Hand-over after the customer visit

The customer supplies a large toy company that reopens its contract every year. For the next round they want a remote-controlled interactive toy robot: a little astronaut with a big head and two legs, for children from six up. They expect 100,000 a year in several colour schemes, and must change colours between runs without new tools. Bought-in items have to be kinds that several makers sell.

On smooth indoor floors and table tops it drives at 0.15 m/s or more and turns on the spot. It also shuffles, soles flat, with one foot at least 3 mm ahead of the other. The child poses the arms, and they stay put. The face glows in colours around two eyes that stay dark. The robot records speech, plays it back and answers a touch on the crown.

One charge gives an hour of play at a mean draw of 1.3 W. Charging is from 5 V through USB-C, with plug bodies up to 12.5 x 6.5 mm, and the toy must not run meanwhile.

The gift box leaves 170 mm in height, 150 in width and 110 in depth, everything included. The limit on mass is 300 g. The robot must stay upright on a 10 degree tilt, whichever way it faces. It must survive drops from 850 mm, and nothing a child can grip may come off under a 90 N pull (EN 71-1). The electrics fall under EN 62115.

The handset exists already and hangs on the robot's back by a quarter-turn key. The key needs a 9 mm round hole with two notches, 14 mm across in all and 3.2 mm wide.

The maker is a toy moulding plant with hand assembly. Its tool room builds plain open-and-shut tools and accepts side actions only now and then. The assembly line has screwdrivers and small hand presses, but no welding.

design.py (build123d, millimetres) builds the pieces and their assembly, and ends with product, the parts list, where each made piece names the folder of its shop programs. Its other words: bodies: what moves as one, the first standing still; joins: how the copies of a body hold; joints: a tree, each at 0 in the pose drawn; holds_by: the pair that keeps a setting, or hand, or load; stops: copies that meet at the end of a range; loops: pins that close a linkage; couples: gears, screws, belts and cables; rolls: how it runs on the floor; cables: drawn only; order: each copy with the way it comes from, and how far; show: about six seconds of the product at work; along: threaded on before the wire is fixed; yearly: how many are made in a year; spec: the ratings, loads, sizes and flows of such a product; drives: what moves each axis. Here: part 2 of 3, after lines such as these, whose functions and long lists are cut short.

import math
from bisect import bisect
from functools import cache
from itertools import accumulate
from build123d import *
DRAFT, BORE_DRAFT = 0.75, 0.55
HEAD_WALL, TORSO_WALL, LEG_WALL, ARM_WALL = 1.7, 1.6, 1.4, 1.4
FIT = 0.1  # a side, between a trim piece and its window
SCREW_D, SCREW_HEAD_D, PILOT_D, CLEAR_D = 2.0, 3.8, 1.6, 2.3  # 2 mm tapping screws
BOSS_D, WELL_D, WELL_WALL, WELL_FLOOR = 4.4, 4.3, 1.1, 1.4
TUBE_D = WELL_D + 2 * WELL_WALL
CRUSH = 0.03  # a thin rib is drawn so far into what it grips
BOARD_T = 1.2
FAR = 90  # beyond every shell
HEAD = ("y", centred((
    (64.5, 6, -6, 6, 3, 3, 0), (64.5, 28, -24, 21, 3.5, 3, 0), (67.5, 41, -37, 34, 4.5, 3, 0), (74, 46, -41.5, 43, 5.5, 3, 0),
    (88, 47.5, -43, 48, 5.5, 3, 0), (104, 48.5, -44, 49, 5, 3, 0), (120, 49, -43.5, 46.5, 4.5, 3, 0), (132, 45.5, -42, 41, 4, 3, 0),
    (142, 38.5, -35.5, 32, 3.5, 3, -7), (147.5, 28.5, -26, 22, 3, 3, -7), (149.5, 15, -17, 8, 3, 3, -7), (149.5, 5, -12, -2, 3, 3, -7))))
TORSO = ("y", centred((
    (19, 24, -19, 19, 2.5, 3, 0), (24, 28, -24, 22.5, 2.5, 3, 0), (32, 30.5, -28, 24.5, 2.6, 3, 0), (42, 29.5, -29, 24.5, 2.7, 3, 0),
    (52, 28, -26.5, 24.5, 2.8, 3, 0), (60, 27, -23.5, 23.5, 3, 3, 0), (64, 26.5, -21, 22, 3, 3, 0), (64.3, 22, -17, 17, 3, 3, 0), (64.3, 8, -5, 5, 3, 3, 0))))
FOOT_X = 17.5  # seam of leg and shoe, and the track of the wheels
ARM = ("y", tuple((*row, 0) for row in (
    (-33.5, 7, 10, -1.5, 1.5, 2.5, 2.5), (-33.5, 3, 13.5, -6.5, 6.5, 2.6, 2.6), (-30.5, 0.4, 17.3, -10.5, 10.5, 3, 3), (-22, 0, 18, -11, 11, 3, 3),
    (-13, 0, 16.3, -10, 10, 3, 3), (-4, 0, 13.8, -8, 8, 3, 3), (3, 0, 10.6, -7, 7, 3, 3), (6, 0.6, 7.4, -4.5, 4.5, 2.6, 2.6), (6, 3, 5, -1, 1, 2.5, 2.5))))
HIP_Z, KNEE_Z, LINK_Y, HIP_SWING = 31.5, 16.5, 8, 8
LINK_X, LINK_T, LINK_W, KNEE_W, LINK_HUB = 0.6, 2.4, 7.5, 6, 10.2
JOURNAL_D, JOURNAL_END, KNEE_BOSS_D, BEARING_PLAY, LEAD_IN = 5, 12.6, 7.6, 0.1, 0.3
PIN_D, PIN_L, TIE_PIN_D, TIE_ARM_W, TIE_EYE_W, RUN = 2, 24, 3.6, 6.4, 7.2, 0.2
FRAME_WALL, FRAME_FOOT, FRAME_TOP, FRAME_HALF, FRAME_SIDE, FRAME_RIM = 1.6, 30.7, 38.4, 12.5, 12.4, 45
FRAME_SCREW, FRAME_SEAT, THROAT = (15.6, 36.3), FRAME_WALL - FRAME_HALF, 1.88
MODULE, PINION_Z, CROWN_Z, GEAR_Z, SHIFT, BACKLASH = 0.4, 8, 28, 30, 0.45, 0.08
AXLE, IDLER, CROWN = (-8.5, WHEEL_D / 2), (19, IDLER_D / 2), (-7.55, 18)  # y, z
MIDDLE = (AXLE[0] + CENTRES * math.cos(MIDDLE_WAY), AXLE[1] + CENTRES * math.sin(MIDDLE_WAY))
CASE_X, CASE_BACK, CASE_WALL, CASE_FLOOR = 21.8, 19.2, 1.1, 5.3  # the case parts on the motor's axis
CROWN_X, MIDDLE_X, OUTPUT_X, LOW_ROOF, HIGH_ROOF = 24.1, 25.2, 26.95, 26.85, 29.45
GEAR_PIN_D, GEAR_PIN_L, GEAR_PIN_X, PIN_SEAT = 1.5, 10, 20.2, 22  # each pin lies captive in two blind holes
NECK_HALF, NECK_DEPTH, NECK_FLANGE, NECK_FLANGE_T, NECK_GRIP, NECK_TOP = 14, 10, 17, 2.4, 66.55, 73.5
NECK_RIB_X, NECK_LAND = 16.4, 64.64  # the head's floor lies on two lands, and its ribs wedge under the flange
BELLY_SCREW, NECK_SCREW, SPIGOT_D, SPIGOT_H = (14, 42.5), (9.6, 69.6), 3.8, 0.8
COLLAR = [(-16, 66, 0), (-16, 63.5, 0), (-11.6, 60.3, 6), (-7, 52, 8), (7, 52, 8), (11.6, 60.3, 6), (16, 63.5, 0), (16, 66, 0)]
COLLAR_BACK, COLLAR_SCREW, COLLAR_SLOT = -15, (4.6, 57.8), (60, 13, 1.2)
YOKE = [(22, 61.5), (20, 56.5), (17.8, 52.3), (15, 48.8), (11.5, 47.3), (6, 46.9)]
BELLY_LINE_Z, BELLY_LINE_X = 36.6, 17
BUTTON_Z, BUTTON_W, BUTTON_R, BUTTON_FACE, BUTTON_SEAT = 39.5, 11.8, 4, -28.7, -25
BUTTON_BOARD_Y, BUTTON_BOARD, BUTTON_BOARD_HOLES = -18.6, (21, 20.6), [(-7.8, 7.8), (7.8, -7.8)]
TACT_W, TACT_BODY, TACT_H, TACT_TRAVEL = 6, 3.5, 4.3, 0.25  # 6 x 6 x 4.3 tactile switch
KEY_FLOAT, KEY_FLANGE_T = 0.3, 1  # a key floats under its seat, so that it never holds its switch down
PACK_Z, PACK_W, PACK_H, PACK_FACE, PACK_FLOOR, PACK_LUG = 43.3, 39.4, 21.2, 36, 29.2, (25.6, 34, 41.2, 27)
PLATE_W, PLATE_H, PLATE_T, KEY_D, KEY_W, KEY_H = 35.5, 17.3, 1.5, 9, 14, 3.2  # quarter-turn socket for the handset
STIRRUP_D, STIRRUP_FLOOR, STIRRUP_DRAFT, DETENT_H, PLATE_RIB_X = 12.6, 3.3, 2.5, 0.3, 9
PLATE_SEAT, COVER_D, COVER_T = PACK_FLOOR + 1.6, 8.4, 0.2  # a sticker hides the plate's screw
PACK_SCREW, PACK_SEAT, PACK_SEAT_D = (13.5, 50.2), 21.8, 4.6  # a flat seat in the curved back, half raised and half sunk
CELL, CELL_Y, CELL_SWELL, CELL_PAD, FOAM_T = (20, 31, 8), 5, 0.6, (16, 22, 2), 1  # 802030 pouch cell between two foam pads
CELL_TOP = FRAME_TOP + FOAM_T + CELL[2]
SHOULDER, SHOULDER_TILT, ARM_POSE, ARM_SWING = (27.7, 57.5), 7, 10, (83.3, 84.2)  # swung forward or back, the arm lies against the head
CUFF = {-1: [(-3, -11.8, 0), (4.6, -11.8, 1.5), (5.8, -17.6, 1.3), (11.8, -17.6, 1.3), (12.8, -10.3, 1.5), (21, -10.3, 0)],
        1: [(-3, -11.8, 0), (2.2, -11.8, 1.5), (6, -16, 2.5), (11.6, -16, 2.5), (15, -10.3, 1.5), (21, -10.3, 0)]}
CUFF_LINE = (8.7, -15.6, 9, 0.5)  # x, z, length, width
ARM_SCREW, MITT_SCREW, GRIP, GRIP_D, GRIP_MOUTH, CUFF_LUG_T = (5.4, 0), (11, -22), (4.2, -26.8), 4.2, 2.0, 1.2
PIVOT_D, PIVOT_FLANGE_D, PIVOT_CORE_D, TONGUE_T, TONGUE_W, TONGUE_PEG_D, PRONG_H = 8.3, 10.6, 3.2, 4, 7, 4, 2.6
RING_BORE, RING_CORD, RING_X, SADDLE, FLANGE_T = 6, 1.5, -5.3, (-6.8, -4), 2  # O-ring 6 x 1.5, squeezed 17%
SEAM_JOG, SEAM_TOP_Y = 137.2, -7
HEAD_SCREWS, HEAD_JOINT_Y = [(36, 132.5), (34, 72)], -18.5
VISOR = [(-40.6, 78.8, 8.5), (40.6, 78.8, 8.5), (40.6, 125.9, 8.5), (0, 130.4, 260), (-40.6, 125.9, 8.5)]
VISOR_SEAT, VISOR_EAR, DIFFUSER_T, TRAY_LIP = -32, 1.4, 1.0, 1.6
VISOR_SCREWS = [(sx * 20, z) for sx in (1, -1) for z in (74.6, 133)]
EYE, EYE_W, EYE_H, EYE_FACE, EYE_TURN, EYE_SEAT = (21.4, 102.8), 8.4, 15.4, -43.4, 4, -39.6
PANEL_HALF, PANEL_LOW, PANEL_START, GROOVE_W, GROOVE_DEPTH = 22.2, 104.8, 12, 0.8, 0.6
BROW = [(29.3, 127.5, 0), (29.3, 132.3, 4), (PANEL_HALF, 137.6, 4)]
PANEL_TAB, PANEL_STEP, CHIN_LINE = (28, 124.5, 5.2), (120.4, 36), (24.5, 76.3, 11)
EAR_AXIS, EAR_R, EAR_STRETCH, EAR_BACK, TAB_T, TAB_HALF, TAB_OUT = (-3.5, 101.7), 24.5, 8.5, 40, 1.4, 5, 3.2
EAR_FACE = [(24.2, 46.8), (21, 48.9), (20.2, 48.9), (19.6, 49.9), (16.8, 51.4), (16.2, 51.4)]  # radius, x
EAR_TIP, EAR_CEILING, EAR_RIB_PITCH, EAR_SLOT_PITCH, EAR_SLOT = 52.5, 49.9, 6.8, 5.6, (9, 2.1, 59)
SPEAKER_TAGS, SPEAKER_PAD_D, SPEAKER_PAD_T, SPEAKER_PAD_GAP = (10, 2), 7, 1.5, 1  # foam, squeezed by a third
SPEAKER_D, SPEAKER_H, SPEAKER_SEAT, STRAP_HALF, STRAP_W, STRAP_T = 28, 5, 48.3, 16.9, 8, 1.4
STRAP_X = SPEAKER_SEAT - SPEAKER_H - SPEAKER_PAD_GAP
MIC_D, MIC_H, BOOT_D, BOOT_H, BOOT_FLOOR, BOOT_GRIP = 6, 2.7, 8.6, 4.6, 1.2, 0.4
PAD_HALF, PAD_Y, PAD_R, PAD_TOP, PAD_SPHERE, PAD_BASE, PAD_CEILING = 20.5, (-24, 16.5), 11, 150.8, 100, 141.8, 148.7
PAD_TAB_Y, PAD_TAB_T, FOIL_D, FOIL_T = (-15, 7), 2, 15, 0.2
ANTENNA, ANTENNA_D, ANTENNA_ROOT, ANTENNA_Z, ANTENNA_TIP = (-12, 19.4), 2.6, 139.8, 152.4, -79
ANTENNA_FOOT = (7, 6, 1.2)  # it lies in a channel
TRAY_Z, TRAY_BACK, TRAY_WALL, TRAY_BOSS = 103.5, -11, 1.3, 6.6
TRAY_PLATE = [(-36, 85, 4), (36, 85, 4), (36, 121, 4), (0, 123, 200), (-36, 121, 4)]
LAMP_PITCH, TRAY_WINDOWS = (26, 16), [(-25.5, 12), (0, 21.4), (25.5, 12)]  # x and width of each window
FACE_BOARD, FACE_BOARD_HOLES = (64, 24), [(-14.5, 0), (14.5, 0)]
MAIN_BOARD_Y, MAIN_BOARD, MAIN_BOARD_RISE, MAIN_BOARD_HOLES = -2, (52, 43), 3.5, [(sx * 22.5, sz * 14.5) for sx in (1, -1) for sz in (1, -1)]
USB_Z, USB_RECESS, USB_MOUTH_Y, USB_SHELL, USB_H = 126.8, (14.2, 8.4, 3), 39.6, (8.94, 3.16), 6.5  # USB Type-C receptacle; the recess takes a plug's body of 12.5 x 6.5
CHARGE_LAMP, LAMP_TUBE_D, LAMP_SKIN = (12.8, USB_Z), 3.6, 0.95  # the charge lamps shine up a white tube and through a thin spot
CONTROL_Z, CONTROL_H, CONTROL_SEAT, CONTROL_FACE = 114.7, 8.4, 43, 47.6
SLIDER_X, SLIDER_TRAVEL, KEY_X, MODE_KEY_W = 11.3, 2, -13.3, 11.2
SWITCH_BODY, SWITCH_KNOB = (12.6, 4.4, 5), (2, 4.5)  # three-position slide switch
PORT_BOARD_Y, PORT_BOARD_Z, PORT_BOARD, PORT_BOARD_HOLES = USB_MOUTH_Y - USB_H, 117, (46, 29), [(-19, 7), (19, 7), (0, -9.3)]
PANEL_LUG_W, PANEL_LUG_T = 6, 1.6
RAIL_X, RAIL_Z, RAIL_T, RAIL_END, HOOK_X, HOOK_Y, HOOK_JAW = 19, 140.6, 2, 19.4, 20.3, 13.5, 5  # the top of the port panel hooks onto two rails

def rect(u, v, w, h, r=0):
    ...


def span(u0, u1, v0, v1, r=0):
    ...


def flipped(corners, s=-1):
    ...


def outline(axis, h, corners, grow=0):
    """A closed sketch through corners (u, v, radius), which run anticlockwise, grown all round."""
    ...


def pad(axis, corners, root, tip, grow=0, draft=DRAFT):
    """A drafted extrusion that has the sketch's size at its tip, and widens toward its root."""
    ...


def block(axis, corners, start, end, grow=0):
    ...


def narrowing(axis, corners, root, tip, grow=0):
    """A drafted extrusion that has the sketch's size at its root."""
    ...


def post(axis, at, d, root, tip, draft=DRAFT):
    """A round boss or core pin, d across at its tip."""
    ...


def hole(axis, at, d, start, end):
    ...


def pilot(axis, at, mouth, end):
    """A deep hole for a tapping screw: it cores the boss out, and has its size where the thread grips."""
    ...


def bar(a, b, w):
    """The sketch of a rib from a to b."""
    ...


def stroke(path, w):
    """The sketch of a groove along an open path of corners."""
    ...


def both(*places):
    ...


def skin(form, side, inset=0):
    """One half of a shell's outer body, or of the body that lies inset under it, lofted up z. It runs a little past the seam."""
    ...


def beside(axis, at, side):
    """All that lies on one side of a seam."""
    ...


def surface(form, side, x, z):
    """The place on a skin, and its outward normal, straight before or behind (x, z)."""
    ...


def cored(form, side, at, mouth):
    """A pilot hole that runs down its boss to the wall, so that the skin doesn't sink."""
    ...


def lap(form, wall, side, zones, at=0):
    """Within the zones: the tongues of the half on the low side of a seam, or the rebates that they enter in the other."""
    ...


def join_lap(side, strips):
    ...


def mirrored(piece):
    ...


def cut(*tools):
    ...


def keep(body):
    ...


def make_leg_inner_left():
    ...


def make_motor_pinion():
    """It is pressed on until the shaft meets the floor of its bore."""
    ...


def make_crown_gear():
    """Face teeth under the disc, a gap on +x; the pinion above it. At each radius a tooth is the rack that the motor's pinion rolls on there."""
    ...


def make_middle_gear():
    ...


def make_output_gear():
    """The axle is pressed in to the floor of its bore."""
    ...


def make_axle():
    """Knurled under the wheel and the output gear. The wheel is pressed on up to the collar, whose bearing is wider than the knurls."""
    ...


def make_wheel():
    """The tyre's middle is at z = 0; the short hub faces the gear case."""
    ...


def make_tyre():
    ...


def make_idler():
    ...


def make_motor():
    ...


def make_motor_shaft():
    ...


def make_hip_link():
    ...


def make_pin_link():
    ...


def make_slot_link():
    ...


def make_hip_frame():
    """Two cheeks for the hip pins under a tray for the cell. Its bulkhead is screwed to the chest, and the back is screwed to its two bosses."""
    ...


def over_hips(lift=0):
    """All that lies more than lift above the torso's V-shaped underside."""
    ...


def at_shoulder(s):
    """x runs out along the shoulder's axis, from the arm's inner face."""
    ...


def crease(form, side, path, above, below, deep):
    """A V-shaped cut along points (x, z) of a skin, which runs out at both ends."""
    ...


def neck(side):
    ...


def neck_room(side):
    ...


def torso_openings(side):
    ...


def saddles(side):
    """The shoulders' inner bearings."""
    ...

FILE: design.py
def prongs(grow=0):
    """The front saddles reach past the seam in a flared fork, which squeezes the friction ring and holds the arm while the back goes on."""
    r = (PIVOT_D + RUN) / 2
    tine = [(-0.5, r + 0.01, 0), (PRONG_H - 1.2, r + 0.03, 0), (PRONG_H, r + 0.45, 0), (PRONG_H, r + 1.2, 0), (-0.5, r + 1.25, 0)]
    return [at_shoulder(s) * block("x", [(y, way * z, 0) for y, z, _ in tine][::way], s * (SADDLE[0] + FIT - 3 * grow), s * (SADDLE[1] - FIT + 3 * grow), grow) for s in (1, -1) for way in (1, -1)]


def frame_rails(side):
    """They guide the hip frame in, and shut its pins in from below and from the ends."""
    end, ledge = FRAME_SIDE + RUN, HIP_Z - PIN_D / 2 - FIT
    stairs = [(LINK_HUB + 0.5, 24, 0), (end + 1, 24, 0), (end + 1, HIP_Z + 1.2, 0), (end, HIP_Z + 1.2, 0), (end, ledge, 0), (LINK_HUB + 0.5, ledge, 0)]
    return [pad("y", flipped(stairs, s), side * 30, side * 5) for s in (1, -1)]


def torso_lap(side):
    """Under the hips and up the flanks."""
    return lap(TORSO, TORSO_WALL, side, [span(s * x0, s * x1, z0, z1) for s in (1, -1) for x0, x1, z0, z1 in ((5, 20, 20, 34), (24, 35, 39.5, 51))])


def torso_half(side, inside, neck_posts):
    with BuildPart() as room:
        add(skin(TORSO, side, TORSO_WALL))
        keep(over_hips(TORSO_WALL)[side])
        add(neck_room(side))
        cut(*inside, *neck_posts, *saddles(side), *frame_rails(side))
    with BuildPart() as p:
        add(skin(TORSO, side))
        keep(over_hips()[side])
        cut(beside("y", 0, -side))
        add(neck(side))
        cut(room.part)
        cut(*torso_openings(side))
        join_lap(side, [*torso_lap(side), *prongs(FIT * (side > 0))])
        x = BELLY_LINE_X
        for s in (1, -1):
            cut(crease(TORSO, side, [(s * u, BELLY_LINE_Z) for u in (x, x + 3, x + 6, x + 8.5, x + 10.5, x + 11.8, x + 12.6)][::s], 0.45, 0.45, 0.35))
    return p.part


def button_window():
    return pad("y", rect(0, BUTTON_Z, BUTTON_W, BUTTON_W, BUTTON_R), BUTTON_SEAT + 1, -32, RUN / 2)


def button_board_screws():
    return [(u, BUTTON_Z + v) for u, v in BUTTON_BOARD_HOLES]


def yoke():
    return crease(TORSO, -1, [*[(-x, z) for x, z in YOKE], (0, YOKE[-1][1] - 0.1), *YOKE[::-1]], 3.0, 1.9, 0.6)


@cache
def make_torso_front():
    inside = [*[post("y", at, BOSS_D, -35, -FRAME_HALF) for at in both(FRAME_SCREW)], *[post("y", at, BOSS_D, -35, BUTTON_BOARD_Y) for at in button_board_screws()],
              pad("y", COLLAR, -35, COLLAR_BACK + WELL_FLOOR, 1.7), pad("y", rect(0, BUTTON_Z, BUTTON_W, BUTTON_W, BUTTON_R), -35, BUTTON_SEAT, 1.3)]
    posts = [pad("y", span(x - math.copysign(2.2, x), math.copysign(NECK_HALF - 0.6, x), z - 2.2, z + 2.2, 1), -NECK_DEPTH + 0.5, 0) for x, z in both(NECK_SCREW)]
    with BuildPart() as p:
        add(torso_half(-1, inside, posts))
        cut(pad("y", COLLAR, -35, COLLAR_BACK, FIT), button_window())
        cut(yoke())
        add([hole("y", at, SPIGOT_D, -1, SPIGOT_H) for at in both(NECK_SCREW)])
        cut(*[cored(TORSO, -1, at, -FRAME_HALF) for at in both(FRAME_SCREW)], *[pilot("y", at, SPIGOT_H, -7.5) for at in both(NECK_SCREW)])
        cut(*[cored(TORSO, -1, at, BUTTON_BOARD_Y) for at in button_board_screws()])
        cut(*[hole("y", at, CLEAR_D, COLLAR_BACK - 0.5, COLLAR_BACK + 2) for at in both(COLLAR_SCREW)])
    return p.part


TORSO_SCREWS, TORSO_SEAT = both(BELLY_SCREW, NECK_SCREW), SPIGOT_H + WELL_FLOOR


@cache
def make_torso_rear():
    keeper = CELL_TOP + FOAM_T + CELL_SWELL  # a flat shelf over the cell, with a rib on its back
    tee = [(-6, keeper, 0.5), (6, keeper, 0.5), (6, keeper + 1.1, 0), (0.5, keeper + 1.1, 0), (0.5, keeper + 5, 0), (-0.5, keeper + 5, 0), (-0.5, keeper + 1.1, 0), (-6, keeper + 1.1, 0)]
    inside = [*[post("y", at, TUBE_D, 35, 0) for at in both(BELLY_SCREW)], *[post("y", at, PACK_SEAT_D, 35, PACK_SEAT) for at in both(PACK_SCREW)], pad("y", tee, 35, 0.5, 0, BORE_DRAFT)]
    posts = [pad("y", span(x - math.copysign(TUBE_D / 2, x), math.copysign(NECK_HALF - 0.6, x), z - TUBE_D / 2, z + TUBE_D / 2, 1), NECK_DEPTH - 0.5, 0) for x, z in both(NECK_SCREW)]
    with BuildPart() as p:
        add(torso_half(1, inside, posts))
        cut(*[post("y", at, WELL_D, 30, TORSO_SEAT) for at in TORSO_SCREWS], *[hole("y", at, SPIGOT_D + RUN, -1, SPIGOT_H) for at in TORSO_SCREWS])
        cut(*[hole("y", at, CLEAR_D, -1, 4) for at in TORSO_SCREWS], *[hole("y", at, CLEAR_D, PACK_SEAT - 1, 30) for at in both(PACK_SCREW)])
        cut(*[post("y", at, PACK_SEAT_D - RUN, PACK_SEAT - 2, PACK_SEAT) for at in both(PACK_SCREW)])
    return p.part


@cache
def make_collar():
    with BuildPart() as room:
        add(skin(TORSO, -1, 1.6))
        keep(narrowing("y", COLLAR, COLLAR_BACK + 1, -30, -1.5))
        cut(*[post("y", at, BOSS_D, -35, COLLAR_BACK) for at in both(COLLAR_SCREW)])
    with BuildPart() as p:
        add(skin(TORSO, -1))
        keep(narrowing("y", COLLAR, COLLAR_BACK, -30))
        cut(room.part)
        z, length, high = COLLAR_SLOT
        cut(block("y", rect(0, z, length, high, high / 2), -35, surface(TORSO, -1, 0, z)[0].Y + 0.7))
        cut(*[cored(TORSO, -1, at, COLLAR_BACK) for at in both(COLLAR_SCREW)])
    return p.part


def push_key(w, h, r, high, stem):
    """A hollow key on a flange, whose seat is z = 0; its stem rests on a tactile switch."""
    face = rect(0, 0, w, h, r)
    with BuildPart() as p:
        add(narrowing("z", face, -KEY_FLOAT, high))
        fillet(p.edges().group_by(Axis.Z)[-1], 0.6)
        with BuildSketch(Plane.XY.offset(-KEY_FLOAT)):
            RectangleRounded(w + 2.2, h + 2.2, r + 1.1)
        extrude(amount=-KEY_FLANGE_T)
        cut(pad("z", face, -KEY_FLOAT - KEY_FLANGE_T, high - 1.4, -1.25))
        add(post("z", (0, 0), 2.6, high - 1, -stem))
    return p.part


def make_chest_button():
    return push_key(BUTTON_W, BUTTON_W, BUTTON_R, BUTTON_SEAT - BUTTON_FACE, BUTTON_BOARD_Y - TACT_H - BUTTON_SEAT)


def pack_outline():
    x, low, high, _ = PACK_LUG
    return rect(0, PACK_Z, PACK_W, PACK_H, 5), span(-x, x, low, high, 3)


def plate_recess():
    return narrowing("y", rect(0, PACK_Z, PLATE_W, PLATE_H, 3.6), PACK_FACE + 0.5, PACK_FLOOR, RUN)


@cache
def make_backpack():
    (box, lugs), pilots = pack_outline(), [*both(PACK_SCREW), (0, PACK_Z)]
    with BuildPart() as hollow:
        add([pad("y", box, 10, PACK_FLOOR - WELL_FLOOR, -1.8), pad("y", lugs, 10, PACK_LUG[3] - 1.5, -1.5)])
        cut(*[post("y", at, BOSS_D, PACK_FLOOR, 20) for at in pilots])
    with BuildPart() as p:
        add(pad("y", box, 12, PACK_FACE))
        fillet(p.edges().group_by(Axis.Y)[-1], 0.8)
        with BuildPart() as wings:
            add(pad("y", lugs, 12, PACK_LUG[3]))
            fillet(wings.edges().group_by(Axis.Y)[-1], 1.5)
        cut(hollow.part, plate_recess())
        cut(skin(TORSO, 1, -0.03))
        cut(*[hole("y", at, WELL_D + 0.2, PACK_FLOOR - 1.6, PACK_FACE) for at in both(BELLY_SCREW)], *[hole("y", at, PILOT_D, 20, PACK_FACE) for at in pilots])
    return p.part


def stirrup_room():
    """The round of the keyhole, carried on down to the stirrup's floor."""
    deep = PACK_FACE - PACK_FLOOR - STIRRUP_FLOOR
    return post("z", (0, 0), KEY_D - 2 * (deep - PLATE_T) * math.tan(math.radians(STIRRUP_DRAFT)), -PLATE_T, -deep, STIRRUP_DRAFT)


def stirrup_well():
    return post("z", (0, 0), WELL_D, -PLATE_T, PLATE_SEAT - PACK_FACE)


def make_socket_plate():
    """Its face is z = 0. It hides the holes through which the torso is screwed shut, stands on two ribs, and is held by one screw through a stirrup under the keyhole.
    The lugs of the handset's key ride over two detents, and stop on the stirrup's legs after a quarter turn."""
    floor, stop, room = PACK_FLOOR - PACK_FACE, KEY_H / 2 + 0.05, stirrup_room()
    detent = [(stop + 0.05, 0, 0), (stop + 0.45, -DETENT_H, 0), (stop + 0.8, -DETENT_H, 0), (stop + 2.4, 0, 0)]
    with BuildPart() as p:
        with BuildSketch():
            RectangleRounded(PLATE_W, PLATE_H, 3.6)
            Circle(KEY_D / 2, mode=Mode.SUBTRACT)
            RectangleRounded(KEY_W, KEY_H, 0.8, mode=Mode.SUBTRACT)
            with Locations((PLATE_W / 2, 0)):
                Rectangle(0.7, 4.4, mode=Mode.SUBTRACT)  # sinks the gate's scar
        extrude(amount=-PLATE_T)
        for s in (1, -1):
            leg = post("z", (0, 0), STIRRUP_D, -PLATE_T, floor) & narrowing("z", span(-s * stop, -s * KEY_W, s * stop, s * KEY_W), -PLATE_T, floor)
            add([leg - room, pad("z", rect(s * PLATE_RIB_X, 0, 1, PLATE_H - 3), -PLATE_T, floor)])
            add(Rot(0, 0, 90 - 90 * s) * Pos(0, 0, -PLATE_T) * block("y", detent, KEY_D / 2 + 0.3, KEY_W / 2 + 0.4))
        add(post("z", (0, 0), KEY_D - 0.4, floor + STIRRUP_FLOOR, floor))
        cut(hole("z", (0, 0), CLEAR_D, floor, 0), stirrup_well())
    return p.part


def make_screw_cover():
    with BuildPart() as p:
        Cylinder(COVER_D / 2, COVER_T, align=(Align.CENTER, Align.CENTER, Align.MIN))
    return p.part


def make_cell():
    with BuildPart() as p:
        Box(*CELL, align=(Align.CENTER, Align.CENTER, Align.MIN))
        fillet(p.edges().filter_by(Axis.Y), 1.5)
    return p.part


def make_cell_pad():
    """Double-sided foam tape."""
    with BuildPart() as p:
        with BuildSketch():
            RectangleRounded(*CELL_PAD)
        extrude(amount=FOAM_T)
    return p.part


# ======== Arms, drawn about the left shoulder
def above_cuff(side, grow=0):
    return narrowing("y", [*CUFF[side], (21, 10, 0), (-3, 10, 0)], -side, side * 14, grow)


def cuff_lug(side):
    """It hangs into the mitt, on the mitt's screw."""
    x, z = MITT_SCREW
    return block("y", [(x - 2.2, z - 2.2, 2), (x + 2.2, z - 2.2, 2), (x + 2.2, z + 1.5, 0), (x + 0.2, CUFF[side][2][1] + 0.6, 0), (x - 4.2, CUFF[side][2][1] + 0.6, 0), (x - 2.2, z + 1, 0)], 0, side * CUFF_LUG_T)


def tongue(root):
    r = TONGUE_W / 2
    return [(root, -r, 0), (ARM_SCREW[0] + r, -r, r), (ARM_SCREW[0] + r, r, r), (root, r, 0)]


def tongue_notch(side):
    return block("y", tongue(-2), -side * 3, side * TONGUE_T / 2, RUN)


ARM_SEAT, MITT_SEAT = TONGUE_T / 2 + WELL_FLOOR, CUFF_LUG_T + WELL_FLOOR  # where the screws' heads bear


@cache
def arm_left(side):
    x, z = ARM_SCREW
    r = (TUBE_D if side > 0 else BOSS_D) / 2
    with BuildPart() as room:
        add(skin(ARM, side, ARM_WALL))
        keep(above_cuff(side, -1.2))
        cut(pad("y", span(-2, x + r, z - r, z + r, r - 0.1), side * 12, side * TONGUE_T / 2))
    with BuildPart() as p:
        add(skin(ARM, side))
        keep(above_cuff(side))
        cut(beside("y", 0, -side))
        cut(room.part)
        join_lap(side, lap(ARM, ARM_WALL, side, [span(-1, 4, -9.5, -4.5), span(9.6, 20, -8, 2)]))
        add(cuff_lug(side))
        cut(tongue_notch(side), hole("y", MITT_SCREW, CLEAR_D, -2, 2))
        if side > 0:
            cut(post("y", ARM_SCREW, WELL_D, 12, ARM_SEAT), hole("y", ARM_SCREW, CLEAR_D, 0, 4))
        else:
            add(post("y", ARM_SCREW, TONGUE_PEG_D - FIT, -TONGUE_T / 2, TONGUE_T / 2))
            cut(pilot("y", ARM_SCREW, TONGUE_T / 2, -5.4))
            cut(block("y", rect(*CUFF_LINE), -5, -14) - skin(ARM, -1, 0.3))
    return p.part


def grip(side, grow=0):
    """The C of the mitt, open toward the hip."""
    return [post("y", GRIP, GRIP_D + 2 * grow, side * 14, -side * 2.5), pad("y", span(-3, GRIP[0], GRIP[1] - GRIP_MOUTH / 2, GRIP[1] + GRIP_MOUTH / 2), side * 14, -side * 2.5, grow)]


@cache
def mitt_left(side):
    with BuildPart() as room:
        add(skin(ARM, side, ARM_WALL))
        cut(*grip(side, 1.1), post("y", MITT_SCREW, TUBE_D - 0.2 if side > 0 else BOSS_D, side * 14, side * CUFF_LUG_T))
    with BuildPart() as p:
        add(skin(ARM, side))
        cut(above_cuff(side, FIT / 2), beside("y", 0, -side))
        cut(room.part)
        cut(*grip(side))
        join_lap(side, lap(ARM, ARM_WALL, side, [span(-1, 4, -23.5, -13), span(11.5, 20, -35, -11.5), span(3, 6.3, -35, -30.6)]))
        if side > 0:
            cut(post("y", MITT_SCREW, WELL_D - 0.2, 14, MITT_SEAT), hole("y", MITT_SCREW, CLEAR_D, 0, 4))
        else:
            cut(pilot("y", MITT_SCREW, -CUFF_LUG_T, -8.5))
    return p.part


def make_arm_front_left():
    return arm_left(-1)


def make_arm_rear_left():
    return arm_left(1)


def make_mitt_front_left():
    return mitt_left(-1)


def make_mitt_rear_left():
    return mitt_left(1)


def make_arm_front_right():
    return mirrored(arm_left(-1))


def make_arm_rear_right():
    return mirrored(arm_left(1))


def make_mitt_front_right():
    return mirrored(mitt_left(-1))


def make_mitt_rear_right():
    return mirrored(mitt_left(1))


def pivot_core():
    return post("x", (0, 0), PIVOT_CORE_D - RUN, -30, -1.8, BORE_DRAFT)


def make_shoulder_pivot():
    """Flange, groove for the friction ring, journal, and the tongue that sits on the arm's screw boss."""
    back, groove, r = SADDLE[0] - FIT, RING_CORD / 2 + 0.3, PIVOT_D / 2
    with BuildPart() as p:
        with BuildSketch():
            Polygon((back - FLANGE_T, 0), (-FIT, 0), (-FIT, r), (RING_X + groove, r), (RING_X + groove, RING_BORE / 2), (RING_X - groove, RING_BORE / 2), (RING_X - groove, r),
                    (back, r), (back, PIVOT_FLANGE_D / 2), (back - FLANGE_T, PIVOT_FLANGE_D / 2), align=None)
        revolve(axis=Axis.X)
        add(block("y", tongue(-1), -TONGUE_T / 2, TONGUE_T / 2))
        cut(hole("y", ARM_SCREW, TONGUE_PEG_D + RUN, -3, 3), pivot_core())
    return p.part


def make_friction_ring():
    with BuildPart() as p:
        Torus((RING_BORE + RING_CORD) / 2, RING_CORD / 2)
    return p.part


# ======== Head
def head_side(side):
    """All that lies on one side of the head's seam, which jogs forward above the ears."""
    seam = [(0, 0, 0), (0, SEAM_JOG - 0.8, 2), (SEAM_TOP_Y, SEAM_JOG + 0.8, 2), (SEAM_TOP_Y, 2 * FAR, 0)]
    return block("x", seam + [(-FAR, 2 * FAR, 0), (-FAR, 0, 0)] if side < 0 else seam[::-1] + [(FAR, 0, 0), (FAR, 2 * FAR, 0)], -FAR, FAR)


def ear_outline():
    y, z = EAR_AXIS
    return span(y - EAR_R, y + EAR_STRETCH + EAR_R, z - EAR_R, z + EAR_R, EAR_R)


def pad_outline():
    side = [(PAD_HALF - 0.6, PAD_Y[0], PAD_R), (PAD_HALF, SEAM_TOP_Y, 60), (PAD_HALF - 0.8, PAD_Y[1], PAD_R)]
    return side + flipped(side)


EAR_RIBS = [EAR_AXIS[1] + s * (EAR_R + 1.3) for s in (1, -1)]
PAD_RIB_X = PAD_HALF + 2.5


def head_ribs(side):
    """Slotted ribs, which take the tabs of the ears and of the crown pad, and ledges that the ears' rims bear on."""
    back, face = EAR_BACK - 2.6, EAR_BACK - 0.15
    ledge = lambda s, way: [(s * x, EAR_AXIS[1] + way * (EAR_R + up), 0) for x, up in ((back + 1.3, -1.4), (face, -1.4), (face, 1.7), (back + 0.2, 1.7), (back + 0.2, 0.4))][::s * way]
    return [*[pad("y", span(s * back, s * 60, z - 0.7, z + 0.7), side * 45, 0) for s in (1, -1) for z in EAR_RIBS],
            *[pad("y", ledge(s, way), side * 45, 0, 0, BORE_DRAFT) for s in (1, -1) for way in (1, -1)],
            *[pad("y", span(s * (PAD_RIB_X - 0.6), s * (PAD_RIB_X + 0.6), PAD_BASE - 5, 160), side * 45, SEAM_TOP_Y) for s in (1, -1)]]


def neck_ribs(side):
    """Two wedge under the neck's flange; the head's screws draw the third against the neck's face."""
    return [*[pad("y", span(s * (NECK_RIB_X - 0.4), s * (NECK_RIB_X + 0.4), 60, NECK_GRIP + CRUSH), side * 45, 0) for s in (1, -1)],
            pad("y", span(-0.5, 0.5, 60, NECK_TOP - 1.5), side * 45, side * (NECK_DEPTH - CRUSH), 0, BORE_DRAFT)]


def head_lap(side):
    """From the neck to the ears, from the ears to the jog, and from there to the crown pad."""
    return [strip for s in (1, -1) for zones, at in (([span(s * 18.5, s * 50, 60, EAR_RIBS[1] - 1.5), span(s * 35, s * 50, EAR_RIBS[0] + 1.5, SEAM_JOG - 2.5)], 0), ([span(s * (PAD_RIB_X + 1.5), s * 50, SEAM_JOG + 2.5, 160)], SEAM_TOP_Y))
            for strip in lap(HEAD, HEAD_WALL, side, zones, at)]


def head_slots(side):
    return [*[pad("y", rect(s * (EAR_BACK + TAB_T / 2), z, TAB_T + RUN, 3.4), -side, side * (TAB_HALF + 0.4)) for s in (1, -1) for z in EAR_RIBS],
            *[pad("y", rect(s * PAD_RIB_X, PAD_BASE + PAD_TAB_T / 2, 3.4, PAD_TAB_T + RUN), SEAM_TOP_Y - side, PAD_TAB_Y[side > 0] + side * 0.4) for s in (1, -1)]]


def pad_window():
    return block("z", pad_outline(), PAD_BASE, 2 * FAR, 0.15)


def head_openings(side):
    return [*[block("x", ear_outline(), s * (EAR_BACK + 0.4), s * 60, 0.15) for s in (1, -1)], pad_window(),
            narrowing("y", span(-NECK_HALF, NECK_HALF, 63.5, 68), -side, side * (NECK_DEPTH + FIT), FIT)]


def head_ties(side, w, end):
    """Ribs from the screw bosses to the wall."""
    return [pad("y", bar(at, (at[0] + math.copysign(9, at[0]), at[1] + rise), wide), side * 45, end) for pair, rise, wide in zip(HEAD_SCREWS, (8, -18), w) for at in both(pair)]


def grooves(side, lines):
    with BuildPart() as p:
        add(lines)
        cut(skin(HEAD, side, GROOVE_DEPTH))
    return p.solids()

def head_grooves(side):
    """Two lines over the crown, from the visor to the port panel; two on the chin; a small field at each side of the panel."""
    lines, (x, z, high) = [], PANEL_TAB
    for s in (1, -1):
        if side < 0:
            lines.append(block("y", stroke(flipped([*BROW, (PANEL_HALF, 160, 0)], s), GROOVE_W), SEAM_TOP_Y + 0.4, -55))
            lines.append(block("y", rect(s * CHIN_LINE[0], CHIN_LINE[1], CHIN_LINE[2], GROOVE_W, GROOVE_W / 2), -20, -55))
        else:
            lines.append(block("y", rect(s * PANEL_HALF, 150, GROOVE_W, 20), SEAM_TOP_Y - 0.4, 55))
            lines.append(block("y", stroke(flipped([(PANEL_HALF - 1, z - high / 2, 0), (x, z - high / 2, 1.5), (x, z + high / 2, 1.5), (PANEL_HALF - 1, z + high / 2, 0)], s), 0.6), 20, 55))
    return grooves(side, lines)


def head_half(side, inside):
    with BuildPart() as room:
        add(skin(HEAD, side, HEAD_WALL))
        cut(*inside, *head_ribs(side), *neck_ribs(side))
    with BuildPart() as p:
        add(skin(HEAD, side))
        keep(head_side(side))
        cut(room.part)
        cut(*head_openings(side), *head_slots(side))
        cut(*head_grooves(side))
        join_lap(side, head_lap(side))
    return p.part


def visor_window(grow):
    return narrowing("y", VISOR, VISOR_SEAT + VISOR_EAR, -48, grow)


@cache
def make_head_front():
    screws = both(*HEAD_SCREWS)
    inside = [*[post("y", at, BOSS_D, -45, HEAD_JOINT_Y) for at in screws], *head_ties(-1, (1.2, 1.2), HEAD_JOINT_Y - 2), *[post("y", at, BOSS_D, -46, VISOR_SEAT) for at in VISOR_SCREWS]]
    with BuildPart() as p:
        add(head_half(-1, inside))
        cut(visor_window(RUN))
        cut(*[cored(HEAD, -1, at, HEAD_JOINT_Y) for at in screws], *[cored(HEAD, -1, at, VISOR_SEAT) for at in VISOR_SCREWS])
    return p.part


def port_board_screws():
    return [(u, PORT_BOARD_Z + v) for u, v in PORT_BOARD_HOLES]


def usb_recess(grow=0):
    return pad("y", rect(0, USB_Z, *USB_RECESS), 50, USB_MOUTH_Y - grow, grow, 2)


def control_outlines():
    return [rect(x, CONTROL_Z, w, CONTROL_H, CONTROL_H / 2) for x, w in ((SLIDER_X, CONTROL_H + 2 * (SLIDER_TRAVEL + RUN)), (KEY_X, MODE_KEY_W))]


def panel_windows():
    return [block("y", rect(0, USB_Z, *USB_SHELL, USB_SHELL[1] / 2), USB_MOUTH_Y - 2, 45, RUN), *[narrowing("y", window, CONTROL_SEAT - 0.5, 50, 0.15) for window in control_outlines()]]


def antenna_notch():
    return block("z", span(ANTENNA[0] - ANTENNA_D / 2, ANTENNA[0] + ANTENNA_D / 2, PAD_Y[1] - 3, ANTENNA[1] + ANTENNA_D / 2, ANTENNA_D / 2), ANTENNA_ROOT, ANTENNA_Z, 0.05)


@cache
def panel_field(grow=0):
    """The port panel's share of the rear shell; it goes in from behind."""
    edge = [(PANEL_HALF, PANEL_LOW, 9), (PANEL_HALF, 160, 0)]
    return pad("y", edge + flipped(edge), 55, PANEL_START - grow, grow - 0.4)


def panel_lugs():
    """Three stirrups under the window, which lie between the port board and the panel's bosses."""
    (*upper, (_, low)), r = port_board_screws(), PANEL_LUG_W / 2
    sides = [span(x - math.copysign(2.4, x), math.copysign(PANEL_HALF + 1.4, x), z - r, z + r, 1) for x, z in upper]
    return [pad("y", lug, 50, PORT_BOARD_Y) for lug in (*sides, span(-r, r, PANEL_LOW - 1.4, low + 2.4, 1))]


def panel_window():
    with BuildPart() as p:
        add(panel_field(FIT))
        cut(*[lug & beside("y", PORT_BOARD_Y + PANEL_LUG_T, -1) for lug in panel_lugs()])
    return p.part


def panel_rails():
    """They stand on the ribs beside the window."""
    return [pad("y", span(s * RAIL_X, s * PAD_RIB_X, RAIL_Z, RAIL_Z + RAIL_T, LEAD_IN), PANEL_START - FIT, RAIL_END, 0, BORE_DRAFT) for s in (1, -1)]


@cache
def make_head_rear():
    screws = both(*HEAD_SCREWS)
    webs = [pad("y", bar(at, (math.copysign(EAR_BACK - 0.9, at[0]), z), 1.4), 45, 0.5) for pair, z in zip(HEAD_SCREWS, EAR_RIBS) for at in both(pair)]
    with BuildPart() as p:
        add(head_half(1, [*[post("y", at, TUBE_D + 0.1, 45, 0, BORE_DRAFT) for at in screws], *head_ties(1, (1.4, 4), 0.5), *webs, *panel_lugs()]))
        add([post("y", at, TUBE_D - 0.4, 0.5, HEAD_JOINT_Y - 1, BORE_DRAFT) for at in screws])
        cut(panel_window())
        add(panel_rails())
        cut(*[post("y", at, WELL_D - 0.3, 45, HEAD_JOINT_Y + WELL_FLOOR, BORE_DRAFT) for at in screws], *[hole("y", at, BOSS_D + 0.15, HEAD_JOINT_Y, HEAD_JOINT_Y - 2) for at in screws])
        cut(*[hole("y", at, CLEAR_D, HEAD_JOINT_Y - 1, HEAD_JOINT_Y + 2) for at in screws], *[hole("y", at, CLEAR_D, PORT_BOARD_Y - 1, PORT_BOARD_Y + 2) for at in port_board_screws()])
    return p.part


def antenna_channel():
    """The antenna's foot slides into it, and can't turn, rise or sink; its lead passes between the lips. Its walls run up to the panel's skin."""
    (x, _), (wide, _, thick), z, mouth = ANTENNA, ANTENNA_FOOT, ANTENNA_ROOT, PAD_Y[1] + 0.8
    with BuildPart() as p:
        add(pad("y", span(x - wide / 2 - 1.3, x + wide / 2 + 1.3, z - 1.3, ANTENNA_Z), 40, mouth))
        slots = [span(x - wide / 2 - FIT, x + wide / 2 + FIT, low, high) for low, high in ((z - FIT, z + thick + FIT), (z + thick + 1.3, 160))]
        cut(*[narrowing("y", slot, mouth - 0.1, 40) for slot in (*slots, span(x - 2, x + 2, z - 3, z + 0.5))])
    return p.part


def panel_hooks():
    """A web under each edge of the panel, with a flared slot that slides onto a rail. They take a pull on the antenna into the head."""
    jaw = [(HOOK_Y - 0.5, RAIL_T / 2 + 0.8, 0), (HOOK_Y + 1, RAIL_T / 2 + 1.5 * FIT, 0), (RAIL_END + 0.6, RAIL_T / 2 + FIT, 0.6)]
    slot = [(y, RAIL_Z + RAIL_T / 2 + s * half, r) for s in (-1, 1) for y, half, r in jaw[::-s]]
    with BuildPart() as p:
        add([pad("y", span(s * HOOK_X, s * PAD_RIB_X, RAIL_Z - HOOK_JAW, 160), 40, HOOK_Y, 0, BORE_DRAFT) for s in (1, -1)])
        cut(block("x", slot, -FAR, FAR))
    return p.solids()


def lamp_bore():
    return post("y", CHARGE_LAMP, LAMP_TUBE_D - 0.3, PORT_BOARD_Y, 50) & skin(HEAD, 1, LAMP_SKIN)


@cache
def make_port_panel():
    seat = PORT_BOARD_Y + PANEL_LUG_T
    with BuildPart() as room:
        add(skin(HEAD, 1, HEAD_WALL))
        cut(usb_recess(1.2), antenna_channel(), *panel_hooks(), post("y", CHARGE_LAMP, LAMP_TUBE_D + 2, 50, PORT_BOARD_Y + 1.2),
            *[post("y", at, BOSS_D, 50, seat) for at in port_board_screws()], *[pad("y", window, 52, CONTROL_SEAT, 1.25) for window in control_outlines()])
    with BuildPart() as p:
        add(skin(HEAD, 1))
        keep(panel_field())
        cut(room.part)
        cut(pad_window(), usb_recess(), antenna_notch(), *panel_windows())
        cut(*grooves(1, [block("y", rect(0, *PANEL_STEP, GROOVE_W, GROOVE_W / 2), 20, 55)]))
        cut(*[cored(HEAD, 1, at, seat) for at in port_board_screws()], lamp_bore())
    return p.part


def stack_ears(start, end):
    """The four ears by which visor, diffuser and tray are screwed to the head."""
    return [block("y", span(x - 2.8, x + 2.8, z + math.copysign(2.8, z - TRAY_Z), z - math.copysign(7.4 if z > TRAY_Z else 5.6, z - TRAY_Z), 1.2), start, end) for x, z in VISOR_SCREWS]


def stack_holes():
    return [hole("y", at, CLEAR_D, VISOR_SEAT - 1, VISOR_SEAT + 6) for at in VISOR_SCREWS]


def eye_outline(x=0, z=0):
    return rect(x, z, EYE_W, EYE_H, 3.6)


def eye_windows():
    return [narrowing("y", eye_outline(*at), EYE_SEAT + 0.5, -46, FIT) for at in both(EYE)]


@cache
def make_visor():
    back = VISOR_SEAT + VISOR_EAR
    with BuildPart() as room:
        add(skin(HEAD, -1, HEAD_WALL))
        keep(narrowing("y", VISOR, back + 1, -48, -1.3))
        cut(*[pad("y", eye_outline(*at), -46, EYE_SEAT, 1.3) for at in both(EYE)])
    with BuildPart() as p:
        add(skin(HEAD, -1))
        keep(visor_window(0))
        add(stack_ears(VISOR_SEAT, back))
        cut(room.part)
        cut(*stack_holes(), *eye_windows())
    return p.part


def make_eye():
    """An opaque plug, bonded flush in the visor, which stays dark when the face glows. Its shoulder is y = 0."""
    face, back = EYE_FACE - EYE_SEAT, VISOR_SEAT + VISOR_EAR - EYE_SEAT
    with BuildPart() as p:
        add([narrowing("y", eye_outline(), 0, face - 1), pad("y", eye_outline(), back, 0, 0.8)])
        split(bisect_by=Plane((0, face, 0), z_dir=Vector(0, 1, 0).rotate(Axis.Z, EYE_TURN)))
        cut(pad("y", eye_outline(), back + 1, face + 1.6, -1.3), pad("y", eye_outline(), back + 1, 1.2, -0.5))
    return p.part


def make_diffuser():
    front = VISOR_SEAT + VISOR_EAR
    with BuildPart() as p:
        add([block("y", VISOR, front, front + DIFFUSER_T), *stack_ears(front, front + DIFFUSER_T)])
        cut(*stack_holes())
    return p.part


TRAY_FRONT = VISOR_SEAT + VISOR_EAR + DIFFUSER_T


def funnel(inset):
    """Its mouth is the whole of the visor."""
    return Solid.make_loft([outline("y", TRAY_FRONT - bool(inset) * 0.2, VISOR, -0.4 - inset), outline("y", TRAY_BACK - min(inset, TRAY_WALL), TRAY_PLATE, 0.3 * (inset > 0) - inset)], ruled=True)


def tray_screws(holes):
    return [(u, TRAY_Z + v) for u, v in holes]


@cache
def make_reflector_tray():
    """A white funnel from the lamps to the diffuser; it also carries the main board."""
    with BuildPart() as p:
        add(funnel(0))
        add(stack_ears(TRAY_FRONT, TRAY_FRONT + TRAY_LIP))
        cut(funnel(TRAY_WALL))
        add([*[post("y", at, BOSS_D, TRAY_BACK - 0.5, MAIN_BOARD_Y) for at in tray_screws(MAIN_BOARD_HOLES)], *[post("y", at, BOSS_D, TRAY_BACK - 0.5, TRAY_BACK - TRAY_BOSS) for at in tray_screws(FACE_BOARD_HOLES)]])
        cut(*[block("y", rect(x, TRAY_Z, w, FACE_BOARD[1] - 1.4, 1), TRAY_BACK - 2, TRAY_BACK + 1) for x, w in TRAY_WINDOWS], *stack_holes())
        cut(*[pilot("y", at, MAIN_BOARD_Y, TRAY_BACK + 0.5) for at in tray_screws(MAIN_BOARD_HOLES)], *[pilot("y", at, TRAY_BACK, TRAY_BACK - TRAY_BOSS) for at in tray_screws(FACE_BOARD_HOLES)])
    return p.part


def ear_back_face(lift):
    """The pod's flat part follows the side of the head."""
    return block("z", [(30, -40, 0), (46.1 + lift, -40, 0), (46.1 + lift, 16, 90), (41.3 + lift, 40, 0), (30, 40, 0)], 70, 135)


def ear_slots(which):
    (y, z), (length, wide, slant) = EAR_AXIS, EAR_SLOT
    way = Vector(length / 2, 0).rotate(Axis.Z, slant)
    return [[(u, v, wide / 2) for u, v, r in bar((c - way.X, z - 0.6 - way.Y), (c + way.X, z - 0.6 + way.Y), wide)] for c in (y + (k - 1.5) * EAR_SLOT_PITCH for k in which)]


def turned_x(profile, at):
    return Solid.revolve(Face(Wire.make_polygon([(x, at[0] + r, at[1]) for r, x in profile])), 360, Axis((0, *at), (1, 0, 0)))


@cache
def ear_pod():
    """The left pod: a stepped cone with a grille, and a ribbed arc behind it."""
    y, z = EAR_AXIS
    with BuildPart() as ribs:
        add([pad("x", span(y, y + EAR_STRETCH + math.sqrt((EAR_R - 1.4) ** 2 - (k * EAR_RIB_PITCH) ** 2), z + k * EAR_RIB_PITCH - 1.3, z + k * EAR_RIB_PITCH + 1.3, 1.3), 42, 48) for k in range(-2, 3)])
        keep(ear_back_face(0.9))
    with BuildPart() as room:
        add(narrowing("x", ear_outline(), EAR_BACK - 1, 50, -1.5))
        keep(ear_back_face(-1.5))
        add(turned_x([(0, 43), (22.6, 43), (22.5, 46), (19.4, 47.9), (15.6, EAR_CEILING), (0, EAR_CEILING + 0.8)], EAR_AXIS))
    with BuildPart() as p:
        add(narrowing("x", ear_outline(), EAR_BACK, 50, 0.05))
        keep(ear_back_face(0))
        add(ribs.solids())
        with BuildSketch(Plane.XY.offset(z)):
            with BuildLine():
                steps = Polyline((EAR_TIP, y), (43, y), (43, y + EAR_FACE[0][0] + 0.05), *[(x, y + r) for r, x in EAR_FACE])
                TangentArc((EAR_TIP, y), steps @ 1, tangent=(0, 1))
            make_face()
        revolve(axis=Axis((0, y, z), (1, 0, 0)))
        add(block("x", rect(0, z, 2 * TAB_HALF, 2 * (EAR_R + TAB_OUT), 1), EAR_BACK, EAR_BACK + TAB_T))
        cut(room.part)
        cut(*[block("x", slot, EAR_TIP - 0.8, 60) for slot in ear_slots((0, 3))], *[block("x", slot, EAR_CEILING - 0.2, 60) for slot in ear_slots((1, 2))])
    return p.part


def strap_screws():
    return [(EAR_AXIS[0], EAR_AXIS[1] + s * STRAP_HALF) for s in (1, -1)]


@cache
def make_ear_left():
    """With the speaker's seat."""
    r, low = SPEAKER_D / 2, STRAP_X
    with BuildPart() as p:
        add(ear_pod())
        add(turned_x([(r - 1.2, EAR_CEILING + 0.6), (r - 1.1, SPEAKER_SEAT), (r + FIT, SPEAKER_SEAT), (r + 0.15, SPEAKER_SEAT - 1.6), (r + 1.2, SPEAKER_SEAT - 1.6), (r + 1.3, EAR_CEILING + 0.6)], EAR_AXIS))
        add([post("x", at, BOSS_D, EAR_TIP, low) & turned_x([(0, 42), (21, 42), (21, 47.8), (19.4, 48.9), (16, 50.5), (0, 50.5)], EAR_AXIS) for at in strap_screws()])
        cut(*[hole("x", at, PILOT_D, low - 1, low + 5.2) for at in strap_screws()])
    return p.part


MIC_AT, MIC_SEAT = (EAR_AXIS[0], EAR_AXIS[1] - 0.6), EAR_CEILING - 0.8


@cache
def make_ear_right():
    """With the microphone's socket."""
    r, low = (BOOT_D - BOOT_GRIP) / 2, MIC_SEAT - BOOT_H + 0.6
    with BuildPart() as p:
        add(ear_pod())
        add(turned_x([(r - 0.7, EAR_CEILING + 1), (r - 0.7, MIC_SEAT), (r, MIC_SEAT), (r + 0.05, low), (r + 1.2, low), (r + 1.3, EAR_CEILING + 1)], MIC_AT))
        mirror(about=Plane.YZ, mode=Mode.REPLACE)
    return p.part


def make_speaker():
    with BuildPart() as p:
        add([hole("z", (0, 0), SPEAKER_D, 0, -2), post("z", (0, 0), 17, -2, -3, 75), hole("z", (0, 0), 13, -3, -SPEAKER_H)])
        add(block("z", rect(SPEAKER_TAGS[0], 0, 3, 2 * SPEAKER_TAGS[1] + 3), -2, -3.2))
        cut(post("z", (0, 0), 12, 0.01, -1, 80))
    return p.part


def make_speaker_strap():
    with BuildPart() as p:
        with BuildSketch():
            SlotCenterToCenter(2 * STRAP_HALF, STRAP_W)
            with Locations((STRAP_HALF, 0), (-STRAP_HALF, 0)):
                Circle(CLEAR_D / 2, mode=Mode.SUBTRACT)
        extrude(amount=STRAP_T)
    return p.part


def make_speaker_pad():
    with BuildPart() as p:
        Cylinder(SPEAKER_PAD_D / 2, SPEAKER_PAD_T, align=(Align.CENTER, Align.CENTER, Align.MIN))
    return p.part


def make_microphone():
    with BuildPart() as p:
        Cylinder(MIC_D / 2, MIC_H, align=(Align.CENTER, Align.CENTER, Align.MAX))
    return p.part


def make_microphone_boot():
    with BuildPart() as p:
        Cylinder(BOOT_D / 2, BOOT_H, align=(Align.CENTER, Align.CENTER, Align.MAX))
        Hole(1.5)
        cut(hole("z", (0, 0), 0.95 * MIC_D, -BOOT_FLOOR, -BOOT_H))
    return p.part


@cache
def make_crown_pad():
    middle = sum(PAD_Y) / 2
    dome = lambda under: Pos(0, middle, PAD_TOP - PAD_SPHERE) * Rot(90, 0, 0) * Solid.make_sphere(PAD_SPHERE - under)
    with BuildPart() as room:
        add(narrowing("z", pad_outline(), PAD_BASE - 1, PAD_CEILING + 0.2, -1.4))
        keep(dome(1.6))
    with BuildPart() as p:
        add(narrowing("z", pad_outline(), PAD_BASE, 152))
        keep(dome(0))
        add(block("z", span(-PAD_HALF - TAB_OUT, PAD_HALF + TAB_OUT, *PAD_TAB_Y, 1), PAD_BASE, PAD_BASE + PAD_TAB_T))
        cut(room.part)
        add(block("z", span(ANTENNA[0] + 1, ANTENNA[0] + 3, PAD_Y[1] - 1.35, PAD_Y[1] - 0.35), PAD_BASE + 0.5, ANTENNA_ROOT))  # shuts the antenna's channel
    return p.part


def make_touch_foil():
    with BuildPart() as p:
        Cylinder(FOIL_D / 2, FOIL_T, align=(Align.CENTER, Align.CENTER, Align.MAX))
    return p.part


def make_antenna():
    """A wire in a sleeve; its root is the origin."""
    high, bend, reach = ANTENNA_Z - ANTENNA_ROOT, 2, ANTENNA_TIP - ANTENNA[0]
    with BuildPart() as p:
        with BuildLine(Plane.XZ):
            FilletPolyline((0, 0), (0, high), (reach, high), radius=bend)
        with BuildSketch():
            Circle(ANTENNA_D / 2)
        sweep()
        fillet(p.edges().group_by(Axis.X)[0], 0.9)
    return p.part


def make_antenna_foot():
    """Moulded onto the antenna's sleeve; it lies in a channel of the port panel."""
    with BuildPart() as p:
        Box(*ANTENNA_FOOT, align=(Align.CENTER, Align.CENTER, Align.MIN))
        Hole(ANTENNA_D / 2)
    return p.part


def make_mode_key():
    return push_key(MODE_KEY_W, CONTROL_H, CONTROL_H / 2 - 0.05, CONTROL_FACE - 0.4 - CONTROL_SEAT, CONTROL_SEAT - PORT_BOARD_Y - TACT_H)


def make_slider():
    """A round knob on a flange that covers its slot; the switch's lever sits in its socket."""
    low = PORT_BOARD_Y + SWITCH_BODY[2] + KEY_FLOAT - CONTROL_SEAT
    with BuildPart() as p:
        with BuildSketch():
            Circle(CONTROL_H / 2 - 0.15)
        extrude(amount=CONTROL_FACE - CONTROL_SEAT, taper=1)
        fillet(p.edges().group_by(Axis.Z)[-1], 0.6)
        with BuildSketch(Plane.XY.offset(-FIT)):
            SlotOverall(CONTROL_H + 4 * SLIDER_TRAVEL + 1, CONTROL_H + 2)
        extrude(amount=-1)
        add([hole("z", (0, 0), CONTROL_H - 0.3, 0, -FIT), pad("z", rect(0, 0, 4.4, 4.4, 1), -1, low)])
        cut(pad("z", rect(0, 0, SWITCH_KNOB[0] + RUN, SWITCH_KNOB[0] + RUN), low - 1, 1.4))
    return p.part


# ======== Boards and their switches. The parts stand on the +z side.
def bare_board(size, holes, rise=0):
    with BuildPart() as p:
        with BuildSketch():
            with Locations((0, rise)):
                RectangleRounded(*size, 2)
            with Locations(*holes):
                Circle(1.1, mode=Mode.SUBTRACT)
        extrude(amount=BOARD_T)
    return p.part


def make_main_board():
    return bare_board(MAIN_BOARD, MAIN_BOARD_HOLES, MAIN_BOARD_RISE)


def make_face_board():
    return bare_board(FACE_BOARD, FACE_BOARD_HOLES)


def make_port_board():
    return bare_board(PORT_BOARD, PORT_BOARD_HOLES)


def make_button_board():
    return bare_board(BUTTON_BOARD, BUTTON_BOARD_HOLES)


def make_key_switch():
    with BuildPart() as p:
        Box(TACT_W, TACT_W, TACT_BODY, align=(Align.CENTER, Align.CENTER, Align.MIN))
        cut(hole("z", (0, 0), 3.6, TACT_BODY - 1.5 - TACT_TRAVEL, TACT_H))
    return p.part


def make_key_plunger():
    with BuildPart() as p:
        add(hole("z", (0, 0), 3.5, TACT_BODY - 1.5, TACT_H))
    return p.part


def make_slide_switch():
    with BuildPart() as p:
        Box(*SWITCH_BODY, align=(Align.CENTER, Align.CENTER, Align.MIN))
        cut(block("z", rect(0, 0, SWITCH_KNOB[0] + 2 * SLIDER_TRAVEL, SWITCH_KNOB[0] + FIT), 2, 6))
    return p.part


def make_slide_lever():
    with BuildPart() as p:
        add(block("z", rect(0, 0, SWITCH_KNOB[0], SWITCH_KNOB[0]), 2.02, SWITCH_BODY[2] + SWITCH_KNOB[1]))
    return p.part


def make_usb_socket():
    """USB Type-C receptacle: mouth 8.34 x 2.56, tongue 6.69 x 0.7."""
    with BuildPart() as p:
        with BuildSketch():
            SlotOverall(*USB_SHELL)
        extrude(amount=USB_H)
        with BuildSketch(Plane.XY.offset(USB_H)):
            SlotOverall(8.34, 2.56)
        extrude(amount=-6.2, mode=Mode.SUBTRACT)
        Box(6.69, 0.7, USB_H - 1.7, align=(Align.CENTER, Align.CENTER, Align.MIN))
    return p.part


# ======== Standard parts
def tapping_screw(length, head=SCREW_HEAD_D):
    with BuildPart() as p:
        with BuildSketch(Plane.XZ):
            washer = [(head / 2, 0), (head / 2, 0.5), (SCREW_HEAD_D / 2, 0.5)] if head > SCREW_HEAD_D else [(head / 2, 0)]
            Polygon((0, -length), (0.2, -length), (SCREW_D / 2, 1.6 - length), (SCREW_D / 2, 0), *washer, (SCREW_HEAD_D / 2, 0.95), (1.3, 1.65), (0, 1.65), align=None)
        revolve(axis=Axis.Z)
        cut(*[block("z", rect(0, 0, *size), 0.8, 2) for size in ((2, 0.45), (0.45, 2))])
    return p.part


def make_short_screw():
    return tapping_screw(6)


def make_long_screw():
    return tapping_screw(8)


def make_knee_screw():
    return tapping_screw(6, 6.5)


def dowel(d, length):
    with BuildPart() as p:
        Cylinder(d / 2, length, align=(Align.CENTER, Align.CENTER, Align.MIN))
        chamfer(p.edges().filter_by(GeomType.CIRCLE), d / 10)
    return p.part


def make_pin():
    return dowel(PIN_D, PIN_L)


def make_gear_pin():
    return dowel(GEAR_PIN_D, GEAR_PIN_L)


# ======== Places
SIDES = {"left": 1, "right": -1}
X, Y, Z = (1, 0, 0), (0, 1, 0), (0, 0, 1)
MINUS_Y = (0, -1, 0)


def facing(way, x, y, z, x_dir=None):
    """A place whose +z points that way."""
    return Location(Plane((x, y, z), x_dir=x_dir or (Y if way[0] else (-way[1], 0, 0)), z_dir=way))


def outward(s, x, at):
    return facing((s, 0, 0), s * x, *at)


def inward(s, x, at):
    return facing((-s, 0, 0), s * x, *at)


def forward(y, at):
    return facing(MINUS_Y, at[0], y, at[1])


def rearward(y, at):
    return facing(Y, at[0], y, at[1])


def arm_place(s):
    return at_shoulder(s) * Rot(-ARM_POSE, 0, 0)


def motor_place(s, y):
    return facing(MINUS_Y, s * CASE_X, y, CROWN[1], (s, 0, 0))


def gear_places(s):
    """Crown, middle and output gear, each turned into mesh with the one before it."""
    way = lambda a, b: math.degrees(math.atan2(s * (b[1] - a[1]), b[0] - a[0]))
    meshed = lambda pinion, turn, wheel: way(wheel, pinion) + 180 / GEAR_Z + (way(pinion, wheel) - turn) * PINION_Z / GEAR_Z
    middle = meshed(CROWN, 0, MIDDLE)
    return [outward(s, x, at) * Rot(0, 0, turn) for x, at, turn in ((CROWN_X, CROWN, 0), (MIDDLE_X, MIDDLE, middle), (OUTPUT_X, AXLE, meshed(MIDDLE, middle, AXLE)))]


def link_place(s, y):
    return Pos(0, y, HIP_Z) * Rot(0, 0, 90 - 90 * s)


if __name__ == "__main__":
    short_screw, long_screw, knee_screw, pin, gear_pin = make_short_screw(), make_long_screw(), make_knee_screw(), make_pin(), make_gear_pin()
    motor, motor_shaft, pinion, crown_gear, middle_gear, output_gear = make_motor(), make_motor_shaft(), make_motor_pinion(), make_crown_gear(), make_middle_gear(), make_output_gear()
    axle, wheel, tyre, idler, link, pivot, ring, eye = make_axle(), make_wheel(), make_tyre(), make_idler(), make_hip_link(), make_shoulder_pivot(), make_friction_ring(), make_eye()
    key_switch, key_plunger, cell_pad, here, pair = make_key_switch(), make_key_plunger(), make_cell_pad(), Location(), SIDES.values()
    key_places = [forward(BUTTON_BOARD_Y, (0, BUTTON_Z)), rearward(PORT_BOARD_Y, (KEY_X, CONTROL_Z))]
    assembly = Compound(children=[
        here * make_torso_front(),  # Torso front-1
        here * make_torso_rear(),  # Torso rear-1
        here * make_collar(),  # Collar trim-1
        forward(BUTTON_SEAT, (0, BUTTON_Z)) * make_chest_button(),  # Chest button-1
        forward(BUTTON_BOARD_Y + BOARD_T, (0, BUTTON_Z)) * make_button_board(),  # Button board-1
        *[place * key_switch for place in key_places],  # Tactile switch
        *[place * key_plunger for place in key_places],  # Tactile switch plunger
        here * make_backpack(),  # Backpack-1
        rearward(PACK_FACE, (0, PACK_Z)) * make_socket_plate(),  # Socket plate-1
        rearward(PACK_FLOOR + STIRRUP_FLOOR, (0, PACK_Z)) * make_screw_cover(),  # Screw cover-1
        here * make_hip_frame(),  # Hip frame-1
        *[Pos(0, CELL_Y + shift, z) * cell_pad for shift, z in ((0, FRAME_TOP), (3, CELL_TOP))],  # Cell pad
        Pos(0, CELL_Y, FRAME_TOP + FOAM_T) * make_cell(),  # Battery-1
        *[outward(1, -PIN_L / 2, (y, HIP_Z)) * pin for y in (-LINK_Y, LINK_Y)],  # Pin
        *[outward(s, FOOT_X - PIN_L / 2, IDLER) * pin for s in pair],  # Pin
        link_place(1, -LINK_Y) * make_pin_link(),  # Pin link-1
        link_place(-1, LINK_Y) * make_slot_link(),  # Slot link-1
        *[link_place(s, s * LINK_Y) * link for s in pair],  # Hip link
        *[outward(s, JOURNAL_END, (y, KNEE_Z)) * knee_screw for s in pair for y in (-s * LINK_Y, s * LINK_Y)],  # Knee screw
        here * make_leg_inner_left(),  # Leg inner left-1
